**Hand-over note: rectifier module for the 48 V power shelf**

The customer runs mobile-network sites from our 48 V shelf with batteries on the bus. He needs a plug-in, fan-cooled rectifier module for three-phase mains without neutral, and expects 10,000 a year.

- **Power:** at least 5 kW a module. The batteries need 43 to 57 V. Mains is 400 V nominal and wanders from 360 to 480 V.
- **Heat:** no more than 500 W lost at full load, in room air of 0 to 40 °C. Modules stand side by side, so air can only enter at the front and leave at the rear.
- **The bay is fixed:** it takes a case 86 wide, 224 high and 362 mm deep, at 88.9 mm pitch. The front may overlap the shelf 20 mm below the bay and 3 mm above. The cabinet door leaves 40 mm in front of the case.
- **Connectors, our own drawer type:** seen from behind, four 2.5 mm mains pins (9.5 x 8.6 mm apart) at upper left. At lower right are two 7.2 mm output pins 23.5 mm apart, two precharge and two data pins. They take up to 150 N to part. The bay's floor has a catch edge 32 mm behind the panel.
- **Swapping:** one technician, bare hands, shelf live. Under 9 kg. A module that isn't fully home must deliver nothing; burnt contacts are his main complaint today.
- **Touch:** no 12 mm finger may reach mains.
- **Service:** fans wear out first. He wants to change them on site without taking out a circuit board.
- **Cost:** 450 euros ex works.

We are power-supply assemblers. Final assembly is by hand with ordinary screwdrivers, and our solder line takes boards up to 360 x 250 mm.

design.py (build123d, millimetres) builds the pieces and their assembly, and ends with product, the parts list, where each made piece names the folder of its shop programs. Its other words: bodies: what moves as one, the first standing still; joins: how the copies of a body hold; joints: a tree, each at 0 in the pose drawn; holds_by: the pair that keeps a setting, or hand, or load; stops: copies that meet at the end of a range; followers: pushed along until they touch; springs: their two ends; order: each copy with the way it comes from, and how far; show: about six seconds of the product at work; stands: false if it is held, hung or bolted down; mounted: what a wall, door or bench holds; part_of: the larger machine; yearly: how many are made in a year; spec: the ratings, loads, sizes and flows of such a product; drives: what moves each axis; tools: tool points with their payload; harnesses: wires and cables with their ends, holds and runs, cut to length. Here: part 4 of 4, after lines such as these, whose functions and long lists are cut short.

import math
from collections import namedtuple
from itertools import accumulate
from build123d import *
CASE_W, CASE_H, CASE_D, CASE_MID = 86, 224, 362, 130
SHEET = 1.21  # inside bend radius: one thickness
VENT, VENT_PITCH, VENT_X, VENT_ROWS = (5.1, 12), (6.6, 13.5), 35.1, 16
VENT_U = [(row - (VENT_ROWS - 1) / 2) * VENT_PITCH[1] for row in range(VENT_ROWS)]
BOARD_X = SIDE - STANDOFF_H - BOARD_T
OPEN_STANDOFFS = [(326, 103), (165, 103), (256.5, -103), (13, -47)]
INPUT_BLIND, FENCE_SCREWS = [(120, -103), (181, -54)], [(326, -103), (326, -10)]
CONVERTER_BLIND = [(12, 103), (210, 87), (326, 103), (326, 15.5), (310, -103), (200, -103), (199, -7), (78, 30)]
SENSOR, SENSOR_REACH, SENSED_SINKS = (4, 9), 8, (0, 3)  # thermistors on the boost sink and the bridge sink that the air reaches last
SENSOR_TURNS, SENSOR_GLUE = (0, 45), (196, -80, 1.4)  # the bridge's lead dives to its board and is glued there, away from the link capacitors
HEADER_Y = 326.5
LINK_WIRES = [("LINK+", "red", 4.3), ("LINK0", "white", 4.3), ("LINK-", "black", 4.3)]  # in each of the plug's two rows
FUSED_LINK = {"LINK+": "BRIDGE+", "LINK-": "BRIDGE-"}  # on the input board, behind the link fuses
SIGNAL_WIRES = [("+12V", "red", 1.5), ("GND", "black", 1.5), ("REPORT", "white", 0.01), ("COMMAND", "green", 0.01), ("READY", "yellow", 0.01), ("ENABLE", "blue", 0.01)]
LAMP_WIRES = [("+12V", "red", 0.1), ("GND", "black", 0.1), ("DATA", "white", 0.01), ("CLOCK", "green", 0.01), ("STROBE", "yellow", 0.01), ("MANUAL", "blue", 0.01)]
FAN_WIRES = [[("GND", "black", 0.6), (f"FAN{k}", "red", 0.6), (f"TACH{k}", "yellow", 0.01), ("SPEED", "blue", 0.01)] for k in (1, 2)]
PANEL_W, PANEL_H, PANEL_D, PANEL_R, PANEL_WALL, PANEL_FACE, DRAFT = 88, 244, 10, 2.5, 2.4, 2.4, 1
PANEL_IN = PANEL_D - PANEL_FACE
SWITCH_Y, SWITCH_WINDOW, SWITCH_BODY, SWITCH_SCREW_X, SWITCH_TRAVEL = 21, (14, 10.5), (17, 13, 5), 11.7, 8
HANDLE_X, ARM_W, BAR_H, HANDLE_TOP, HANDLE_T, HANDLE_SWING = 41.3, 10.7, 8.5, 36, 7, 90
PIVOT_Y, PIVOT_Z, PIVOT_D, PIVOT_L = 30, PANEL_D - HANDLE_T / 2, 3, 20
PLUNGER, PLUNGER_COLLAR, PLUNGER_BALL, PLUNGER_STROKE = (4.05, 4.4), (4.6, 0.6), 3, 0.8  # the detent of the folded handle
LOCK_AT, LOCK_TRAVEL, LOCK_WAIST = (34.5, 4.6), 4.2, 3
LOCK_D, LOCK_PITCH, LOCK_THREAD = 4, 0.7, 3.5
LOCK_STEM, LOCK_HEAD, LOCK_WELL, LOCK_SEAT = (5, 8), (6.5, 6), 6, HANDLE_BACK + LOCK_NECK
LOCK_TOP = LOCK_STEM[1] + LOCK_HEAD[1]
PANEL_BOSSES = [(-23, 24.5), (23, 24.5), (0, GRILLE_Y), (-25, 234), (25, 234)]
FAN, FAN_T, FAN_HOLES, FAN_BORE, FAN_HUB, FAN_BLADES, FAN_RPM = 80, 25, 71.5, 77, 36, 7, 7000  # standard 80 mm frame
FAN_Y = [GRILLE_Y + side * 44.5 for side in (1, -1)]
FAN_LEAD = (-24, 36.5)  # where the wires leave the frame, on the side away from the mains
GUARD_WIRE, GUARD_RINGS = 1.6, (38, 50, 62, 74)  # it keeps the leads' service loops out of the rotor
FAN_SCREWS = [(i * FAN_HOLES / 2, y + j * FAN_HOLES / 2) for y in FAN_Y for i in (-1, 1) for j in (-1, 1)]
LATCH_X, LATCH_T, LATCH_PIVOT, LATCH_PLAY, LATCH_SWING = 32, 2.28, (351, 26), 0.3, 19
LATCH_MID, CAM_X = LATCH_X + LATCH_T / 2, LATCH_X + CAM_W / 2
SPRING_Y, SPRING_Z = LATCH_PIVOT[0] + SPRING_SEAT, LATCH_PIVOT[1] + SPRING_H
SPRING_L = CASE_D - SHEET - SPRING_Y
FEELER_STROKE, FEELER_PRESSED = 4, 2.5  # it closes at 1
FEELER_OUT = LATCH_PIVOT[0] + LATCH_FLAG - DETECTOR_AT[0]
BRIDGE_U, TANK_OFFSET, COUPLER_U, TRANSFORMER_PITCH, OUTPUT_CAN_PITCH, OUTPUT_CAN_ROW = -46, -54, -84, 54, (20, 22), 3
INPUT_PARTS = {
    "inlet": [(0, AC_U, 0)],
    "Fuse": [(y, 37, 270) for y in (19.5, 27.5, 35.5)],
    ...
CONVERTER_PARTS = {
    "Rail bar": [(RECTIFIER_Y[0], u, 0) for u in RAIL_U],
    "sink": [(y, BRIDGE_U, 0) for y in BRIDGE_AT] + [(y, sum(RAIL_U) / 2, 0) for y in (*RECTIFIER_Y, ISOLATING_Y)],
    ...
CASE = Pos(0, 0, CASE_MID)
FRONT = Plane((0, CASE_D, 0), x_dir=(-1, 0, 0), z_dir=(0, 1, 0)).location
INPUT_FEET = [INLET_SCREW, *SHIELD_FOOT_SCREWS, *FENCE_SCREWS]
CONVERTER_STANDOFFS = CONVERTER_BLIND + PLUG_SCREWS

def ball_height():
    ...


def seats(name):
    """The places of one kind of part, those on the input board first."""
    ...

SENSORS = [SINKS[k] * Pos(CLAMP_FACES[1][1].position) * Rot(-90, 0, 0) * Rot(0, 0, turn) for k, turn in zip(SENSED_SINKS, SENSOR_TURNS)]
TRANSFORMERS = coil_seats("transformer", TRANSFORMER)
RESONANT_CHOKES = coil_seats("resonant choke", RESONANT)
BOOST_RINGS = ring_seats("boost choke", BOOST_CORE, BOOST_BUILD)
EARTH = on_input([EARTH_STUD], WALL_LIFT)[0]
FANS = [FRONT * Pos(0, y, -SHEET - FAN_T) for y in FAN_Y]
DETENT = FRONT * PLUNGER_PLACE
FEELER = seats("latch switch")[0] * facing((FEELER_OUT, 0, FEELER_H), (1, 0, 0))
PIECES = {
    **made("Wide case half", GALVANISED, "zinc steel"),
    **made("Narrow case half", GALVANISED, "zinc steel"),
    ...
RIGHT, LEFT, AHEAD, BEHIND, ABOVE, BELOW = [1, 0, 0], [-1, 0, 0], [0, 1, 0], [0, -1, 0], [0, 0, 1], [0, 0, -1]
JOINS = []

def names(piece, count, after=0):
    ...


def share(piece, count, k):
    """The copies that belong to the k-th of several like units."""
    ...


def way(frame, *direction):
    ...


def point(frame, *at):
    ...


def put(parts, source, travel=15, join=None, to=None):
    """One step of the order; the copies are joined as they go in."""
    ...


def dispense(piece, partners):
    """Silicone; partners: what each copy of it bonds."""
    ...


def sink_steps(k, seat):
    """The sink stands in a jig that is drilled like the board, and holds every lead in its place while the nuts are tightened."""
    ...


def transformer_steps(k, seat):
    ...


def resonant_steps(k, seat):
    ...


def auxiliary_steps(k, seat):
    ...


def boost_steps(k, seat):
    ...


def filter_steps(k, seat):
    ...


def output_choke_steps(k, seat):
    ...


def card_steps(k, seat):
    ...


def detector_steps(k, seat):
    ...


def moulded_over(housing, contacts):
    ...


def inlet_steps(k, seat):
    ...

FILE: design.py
def plug_steps():
    """The bars are pressed on in a jig that is slotted like the board."""
    signals, poles = names("Precharge pin", 2) + names("Data pin", 2), ("Plus", "Minus")
    JOINS.extend([part, "Converter board-1", "solder"] for part in ["Plus bar-1", "Minus bar-1", *signals])
    JOINS.extend([f"{pole} bar-1", f"{pole} pin-1", "solder"] for pole in poles)
    return [*moulded_over("Output housing-1", ["Plus pin-1", "Minus pin-1", *signals]), *[put([f"{pole} bar-1"], AHEAD, 20, "press", f"{pole} pin-1") for pole in poles]]


UNITS = {
    "sink": sink_steps, "transformer": transformer_steps, "boost choke": boost_steps, "filter choke": filter_steps,
    "resonant choke": resonant_steps, "output choke": output_choke_steps, "auxiliary transformer": auxiliary_steps,
    "card": card_steps, "inlet": inlet_steps, "latch switch": detector_steps,
}


def board_steps(board, parts, earlier, up, down):
    """Units are built aside; they and the bought parts are then dropped into the board and soldered."""
    steps = [{"put": [board]}]
    for name, places in parts.items():
        first = len(earlier.get(name, []))
        if name not in UNITS:
            steps.append(put(names(name, len(places), first), up, 65, "solder", board))
            continue
        for k in range(first, first + len(places)):
            soldered, unit = UNITS[name](k, seats(name)[k])
            JOINS.extend([part, board, "solder"] for part in soldered)
            steps += [{"group": f"{name} {k + 1}", "steps": unit}, put([f"@{name} {k + 1}"], up, 65)]
            if name == "sink":
                steps.append(put(share("Sink screw", 2, k), down))
    return steps


INPUT_BLINDS, INPUT_SCREWS = len(INPUT_BLIND + INPUT_FEET), len(OPEN_STANDOFFS + INPUT_BLIND)
LINK_CANS, OUTPUT_CANS = (names(name, len(seats(name))) for name in ("Link capacitor", "Output capacitor"))
ORDER = [
    {"put": ["Wide case half-1"]},
    put(names("Standoff", len(OPEN_STANDOFFS)) + names("Blind standoff", INPUT_BLINDS) + ["Earth stud-1"], LEFT, 15, "press", "Wide case half-1"),
    put(names("Blind rivet", 2), BEHIND, 15, "stake", "Wide case half-1"),  # set by pulling their mandrels
    put(["Input liner-1"], RIGHT, 65, "glue", "Wide case half-1"),
    put(names("Support pad", 2), RIGHT, 65, "glue", "Input liner-1"),
    {"group": "input stage", "steps": [
        *board_steps("Input board-1", INPUT_PARTS, {}, RIGHT, LEFT),
        dispense("Silicone bead", list(zip(LINK_CANS, LINK_CANS[1:]))),
        dispense("Choke potting", [(coil, "Input board-1") for coil in names("Boost winding", len(BOOST_RINGS))]),
    ]},
    {"put": ["@input stage"], "path": [[0, 3, 0], [65, 0, 0]]},
    put(["Lead fence-1", "Boost barrier-1"], RIGHT, 65),
    put(names("Board screw", INPUT_SCREWS) + names("Foot screw", 3), RIGHT, 65),
    put(["Terminal washer-1"], RIGHT, 65),
    put(["Earth nut-1"], RIGHT, 65),
    {"group": "shield", "steps": [{"put": ["Filter shield-1"]}, put(names("Clinch nut", 4), AHEAD, 10, "press", "Filter shield-1")]},
    put(["@shield"], RIGHT, 65),
    put(names("Shield screw", 2), RIGHT, 65),
    put(names("Case screw", 4), BEHIND),
    {"group": "converter half", "steps": [
        {"put": ["Narrow case half-1"]},
        put(names("Blind standoff", len(CONVERTER_STANDOFFS), INPUT_BLINDS), RIGHT, 15, "press", "Narrow case half-1"),
        *[put(names("Clinch nut", count, after), source, 10, "press", "Narrow case half-1") for count, after, source in ((2, 4, AHEAD), (3, 6, BELOW), (3, 9, ABOVE))],
        put(["Converter liner-1"], LEFT, 45, "glue", "Narrow case half-1"),
        put(names("Support pad", 2, 2), LEFT, 45, "glue", "Converter liner-1"),
        {"group": "converter stage", "steps": [
            *board_steps("Converter board-1", CONVERTER_PARTS, INPUT_PARTS, LEFT, RIGHT),
            {"group": "output plug", "steps": plug_steps()}, put(["@output plug"], LEFT, 65),
            dispense("Output bead", [(*pair, "Converter board-1") for pair in zip(OUTPUT_CANS, OUTPUT_CANS[OUTPUT_CAN_ROW:])]),
            put(["Capacitor pad-1"], LEFT, 20, "glue", "Bypass capacitor-1"),
        ]},
        put(["@converter stage"], LEFT, 45),
        put(names("Board screw", len(CONVERTER_BLIND), INPUT_SCREWS) + names("Foot screw", 2, 3), LEFT, 65),
        put(["Sink barrier-1"], LEFT, 45),
    ]},
    put(["@converter half"], RIGHT, 60),
    put(names("Case screw", 2, 4), BEHIND),
    put(names("Case screw", 3, 6), ABOVE),
    put(names("Case screw", 3, 9), BELOW),
    {"group": "front unit", "steps": [
        {"put": ["Front panel-1"]},
        put(["Lock insert-1"], AHEAD, 15, "press", "Front panel-1"),
        put(["Badge-1"], AHEAD, 15, "glue", "Front panel-1"),
        put(["Light bar-1", "Status lens-1"], BEHIND, 15, "glue", "Front panel-1"),
        {"group": "indicator", "steps": [
            {"put": ["Indicator board-1"]},
            put(["Switch body-1", "Switch slider-1"], AHEAD),
        ]},
        put(["@indicator"], BEHIND, 20),
        put(names("Indicator screw", 2), BEHIND),
        put(names("Switch screw", 2), AHEAD),
        {"group": "handle", "steps": [{"put": ["Handle-1"]}, put(["Plunger body-1", "Plunger ball-1"], ABOVE, 10)]},
        {"put": ["@handle"], "path": [[0, 0, -1], [0, 15, 0]]},
        put(["Handle pin-1"], LEFT, 20, "press", "Handle-1"),
        put(["Handle pin-2"], RIGHT, 20, "press", "Handle-1"),
        put(["Lock screw-1"], AHEAD),
        {"group": "carrier", "steps": [
            {"put": ["Fan carrier-1"]},
            *[put(names("Clinch nut", 2, after), source, 5, "press", "Fan carrier-1") for after, source in ((12, RIGHT), (14, LEFT))],
            put(names("Fan nut", len(FAN_SCREWS)), AHEAD, 5, "press", "Fan carrier-1"),
            put(names("Latch post", 2), LEFT, 10, "press", "Fan carrier-1"),
            {"put": ["Latch-1"], "path": [[3, 0, 0], [0, -35, 0]]},
            *[put([part], RIGHT) for part in ("Latch washer-1", "Latch screw-1", "Latch spring-1")],
        ]},
        put(["@carrier"], BEHIND, 20),
        put(names("Panel screw", len(PANEL_BOSSES)), BEHIND),
        *[put([f"Fan frame-{k}", f"Fan rotor-{k}"], BEHIND, 30) for k in (1, 2)],
        put(names("Fan guard", 2), BEHIND),
        put(names("Fan screw", len(FAN_SCREWS)), BEHIND, 35),
    ]},
    put(["@front unit"], AHEAD, 45),
    put(names("Case screw", 2, 12), LEFT),
    put(names("Case screw", 2, 14), RIGHT),
]
JOINS += [["Switch body-1", "Indicator board-1", "solder"], ["Capacitor pad-1", "Y capacitor-7", "glue"], ["Plunger body-1", "Handle-1", "press"]]
JOINS += [[film, sink, "glue"] for film, after in (("Boost barrier-1", 0), ("Sink barrier-1", 5)) for sink in names("Heat sink", 3, after)]
BEDDED = {  # heavy parts stand in adhesive, so that their leads don't carry them; it isn't drawn
    "Input board-1": [*names("Choke base", 2), "Auxiliary bobbin-1"],
    "Converter board-1": [
        "Output base-1", "Film capacitor-1", *names("Bridge capacitor", len(seats("Bridge capacitor"))),
        *names("Transformer bobbin", len(TRANSFORMERS)), *names("Resonant bobbin", len(RESONANT_CHOKES)),
    ],
}
JOINS += [[part, board, "glue"] for board, parts in BEDDED.items() for part in parts]


# ---- Wiring
# Mains, 3 x 400 V 12 A: inlet pins, soldered into the input board; fuses, mains relays, filter, precharge relays, boost stage.
# Earth: long inlet pin, earth lead, stud in the wide half.
# Link, +-400 V, 8.6 A rms at most: from the input board's capacitors, by a fuse in each outer rail and the link lead,
# with two wires a rail and two keyed plugs, to the converter board's film capacitors and bridges.
# Output, 48 V 121 A: rectifiers, rail bars, capacitors; plus by the isolating transistors and the choke, minus by the
# shunts and the output fuses, to the output bars and power pins.
# Control on the mains side, 12 V 0.5 A: auxiliary fuse and transformer, input board, its control card.
# Safe 12 V 1.5 A: auxiliary transformer and signal link, or a step-down converter on the 48 V bus, to the converter board;
# from there each fan (0.6 A, with PWM and tachometer) by its own lead, and the lamps and slide switch (0.1 A) by the indicator lead.
# Interlock, 3.3 V 2 mA: the latch switch, soldered into the converter board, passes the signal link's READY to controller and gate drivers.


def pin_to_pin(size, cores):
    return [[net, f"a.{k}", f"b.{k}", f"{size} {colour}", amps] for k, (net, colour, amps) in enumerate(cores, 1)]


def socket(board, ref, **more):
    return {"board": f"{board} board-1", "ref": ref, **more}


HARNESSES = [  # the earth lead is soldered in before the input board goes into the case
    {"name": "Earth lead", "after": "Link capacitor-1",
     "ends": {"a": socket("Input", "J2", out=RIGHT),
              "b": {"on": "Earth stud-1", "by": "ring M4", "at": point(EARTH, 0, 0, SHEET), "out": AHEAD, "row": RIGHT, "after": "Board screw-1"}},
     "runs": [["a", 64, point(EARTH, 6, 0, 21), "b"]],
     "wires": [["PE", "a.1", "b.1", "1.5 mm2 green-yellow"]]},
    {"name": "Link lead", "after": "Case screw-1",  # its loop lets it be plugged before the halves are shut; it works either way round
     "ends": {"a": socket("Input", "J5"), "b": socket("Converter", "J5")},
     "runs": [{"via": ["a", 105, [0, 311, 74], "b"], "cover": "sleeve"}],
     "wires": pin_to_pin("AWG16 600 V", [(f"{FUSED_LINK[net]}>{net}" if net in FUSED_LINK else net, *core) for net, *core in 2 * LINK_WIRES])},
    *[{"name": f"{stage} sensor lead", "after": after,
       "ends": {"a": {"on": f"Sink sensor-{k + 1}", "by": "lead", "at": point(SENSORS[k], SENSOR_REACH, 0, SENSOR[1]), "out": way(SENSORS[k], 0, 0, 1), "row": AHEAD},
                "b": socket(board, "J6")},
       "holds": holds,
       "runs": [{"via": ["a", *between, "b"], "cover": "sleeve"}],
       "wires": pin_to_pin("AWG26 PTFE 600 V", [(net, "white", 0.01) for net in nets])}
      for k, (stage, board, after, nets, between, holds) in enumerate((
          ("Boost", "Input", "Link capacitor-1", ("SINK_HEAT", "LINK-"), [34], {}),
          ("Bridge", "Converter", "Capacitor pad-1", ("BRIDGE_HEAT", "GND"), [27, "dab", 14],
           {"dab": {"by": "glue", "on": "Converter board-1", "at": point(CASE, BOARD_X - SENSOR_GLUE[2], *SENSOR_GLUE[:2]), "along": BELOW}})))],
    {"name": "Signal link", "after": "@converter half", "ends": {"a": socket("Input", "J4"), "b": socket("Converter", "J4")},
     "runs": [{"via": ["a", 70, "b"], "cover": "sleeve"}],
     "wires": pin_to_pin("AWG24", SIGNAL_WIRES)},
    # The front unit's three leads let it come 100 out, which leaves 70 for a hand at their plugs. Their slack folds up before the fence.
    {"name": "Indicator lead", "after": "Fan screw-1", "ends": {"a": socket("Indicator", "J1"), "b": socket("Converter", "J8", keyed="label: lamps")},
     "runs": [{"via": ["a", 145, [-20, 340, 54], [-32, 350, 42], [-28, 342, 26], [0, 328, 36], "b"], "cover": "sleeve"}],
     "wires": pin_to_pin("AWG26", LAMP_WIRES)},
    *[{"name": f"{which} fan lead", "after": "Fan screw-1",
       "ends": {"a": {"on": f"Fan frame-{k + 1}", "by": "lead", "at": point(FANS[k], FAN_LEAD[0], side * FAN_LEAD[1], 0), "out": BEHIND, "row": RIGHT},
                "b": socket("Converter", f"J{k + 9}", keyed=f"label: {which.lower()}")},
       "holds": {"guard": {"tie": f"Fan guard-{k + 1}", "at": point(FANS[k], 0, side * GUARD_RINGS[-1] / 2, -3 * GUARD_WIRE), "along": LEFT}},
       "runs": [{"via": ["a", 32, "guard", 160, [-26, HEADER_Y, FAN_Y[k] + side * 10], "b"], "cover": "sleeve"}],
       "wires": pin_to_pin("AWG26", FAN_WIRES[k])}
      for k, (which, side) in enumerate((("Upper", 1), ("Lower", -1)))],
]

LOCK_TURN = 360 * round(LOCK_TRAVEL / LOCK_PITCH)
product = {
    "name": "48 V 5.8 kW telecom rectifier module",
    "yearly": 10000,
    "pieces": PIECES,
    "bodies": {
        "case": [],
        "handle": ["Handle-1", *names("Handle pin", 2), "Plunger body-1"],
        "detent ball": ["Plunger ball-1"],
        "lock screw": ["Lock screw-1"],
        "latch": ["Latch-1"],
        "feeler": ["Latch feeler-1"],
        "slider": ["Switch slider-1"],
        "upper rotor": ["Fan rotor-1"],
        "lower rotor": ["Fan rotor-2"],
    },
    "joins": JOINS,
    "joints": [
        {"name": "handle", "type": "hinge", "on": "case", "moves": "handle", "at": point(FRONT, 0, PIVOT_Y, PIVOT_Z), "axis": RIGHT, "range": [0, HANDLE_SWING],
         "holds_by": "hand"},  # let go, it falls back; folded, the plunger holds it against about 5 N at the lock screw
        {"name": "lock screw", "type": "turn-slide", "on": "handle", "moves": "lock screw", "at": point(FRONT, *LOCK_AT, PANEL_D), "axis": BEHIND,
         "range": [0, LOCK_TRAVEL]},  # it spins free in the handle, and bites in the panel's insert for the last five turns
        {"name": "detent", "type": "slide", "on": "handle", "moves": "detent ball", "at": point(DETENT, 0, 0, ball_height()), "axis": BELOW, "range": [0, PLUNGER_STROKE]},
        {"name": "latch", "type": "hinge", "on": "case", "moves": "latch", "at": [LATCH_MID, *LATCH_PIVOT], "axis": LEFT, "range": [0, LATCH_SWING]},
        {"name": "latch switch", "type": "slide", "on": "case", "moves": "feeler", "at": point(FEELER, 0, 0, -FEELER_OUT), "axis": AHEAD,
         "range": [FEELER_PRESSED - FEELER_STROKE, FEELER_PRESSED]},
        {"name": "switch", "type": "slide", "on": "case", "moves": "slider", "at": point(FRONT, 0, SWITCH_Y, PANEL_IN), "axis": RIGHT, "range": [0, SWITCH_TRAVEL],
         "holds_by": ["Switch body-1", "Switch slider-1"]},
        {"name": "upper fan", "type": "hinge", "on": "case", "moves": "upper rotor", "at": point(FANS[0], 0, 0, FAN_T / 2), "axis": AHEAD},
        {"name": "lower fan", "type": "hinge", "on": "case", "moves": "lower rotor", "at": point(FANS[1], 0, 0, FAN_T / 2), "axis": AHEAD},
    ],
    "stops": [
        *[{"joint": "handle", "at": end, "between": ["Handle-1", "Front panel-1"]} for end in (0, HANDLE_SWING)],
        {"joint": "latch", "at": 0, "between": ["Latch-1", "Latch post-2"]},
        {"joint": "lock screw.slide", "at": LOCK_TRAVEL, "between": ["Lock screw-1", "Handle-1"]},
        *[{"joint": "switch", "at": end, "between": ["Switch slider-1", "Switch body-1"]} for end in (0, SWITCH_TRAVEL)],
    ],
    "followers": [
        {"joint": "latch", "between": ["Latch-1", "Handle-1"], "toward": -1},
        {"joint": "latch switch", "between": ["Latch feeler-1", "Latch-1"], "toward": 1},
        {"joint": "detent", "between": ["Plunger ball-1", "Front panel-1"], "toward": -1},
    ],
    "springs": [{"copy": "Latch spring-1", "from": ["latch", [LATCH_MID, SPRING_Y, SPRING_Z]], "to": ["case", [LATCH_MID, SPRING_Y + SPRING_L, SPRING_Z]]}],
    "drives": [
        {"joint": joint, "by": [f"Fan frame-{k}", f"Fan rotor-{k}"], "rated": 0.007, "peak": 0.014, "speed": 6 * FAN_RPM, "brake": False}
        for k, joint in enumerate(("upper fan", "lower fan"), 1)
    ],
    "tools": [],  # it carries no work
    "harnesses": HARNESSES,
    "order": ORDER,
    "show": [
        {"move": {"handle": HANDLE_SWING}, "seconds": 1.2},
        {"move": {"handle": 0}, "seconds": 1},
        {"move": {"lock screw.turn": LOCK_TURN, "lock screw.slide": LOCK_TRAVEL}, "seconds": 1},
        {"move": {"switch": SWITCH_TRAVEL}, "seconds": 0.5},
        {"light": True, "seconds": 0.3},
        {"move": {"upper fan": 2160, "lower fan": 2160}, "seconds": 2.5, "steady": True},
    ],
    "stands": False,
    "mounted": ["Wide case half-1", "Narrow case half-1"],  # they slide in the shelf's guides, and the latch keeps them there
    "part_of": "48 V power shelf",
    "spec": {
        "size": [PANEL_W, CASE_D + LOCK_SEAT + LOCK_TRAVEL + LOCK_TOP, PANEL_H],
        "grams": 7500,
        "volts": 400, "amps": 12, "hz": 50, "ka": 10, "watts": 5800, "watts_lost": 370, "cooling": "forced air", "ip": 20,
        "output": {"volts": 48, "range": [42, 58], "amps": 121},
        "flows": [{"of": "air", "bar": 0.001, "in": point(FRONT, 0, y + FAN_BORE / 3, PANEL_IN / 2), "out": [-VENT_X + 2 * VENT_PITCH[0], 2 * SHEET, CASE_MID + u], "bore": 2}
                  for y, u in zip(FAN_Y, (VENT_U[10], VENT_U[3]))],  # one path for each fan; the air leaves by all the rear vents
        "mates": [[f"{unit} {part}-1", f"ETD {part} {size}"] for unit, size in (("Transformer", 49), ("Resonant", 39), ("Auxiliary", 29)) for part in ("core", "bobbin")],
        "swap": {"pull": AHEAD, "grip": "Handle-1", "release": "latch", "live": True, "tools": False},
    },
}
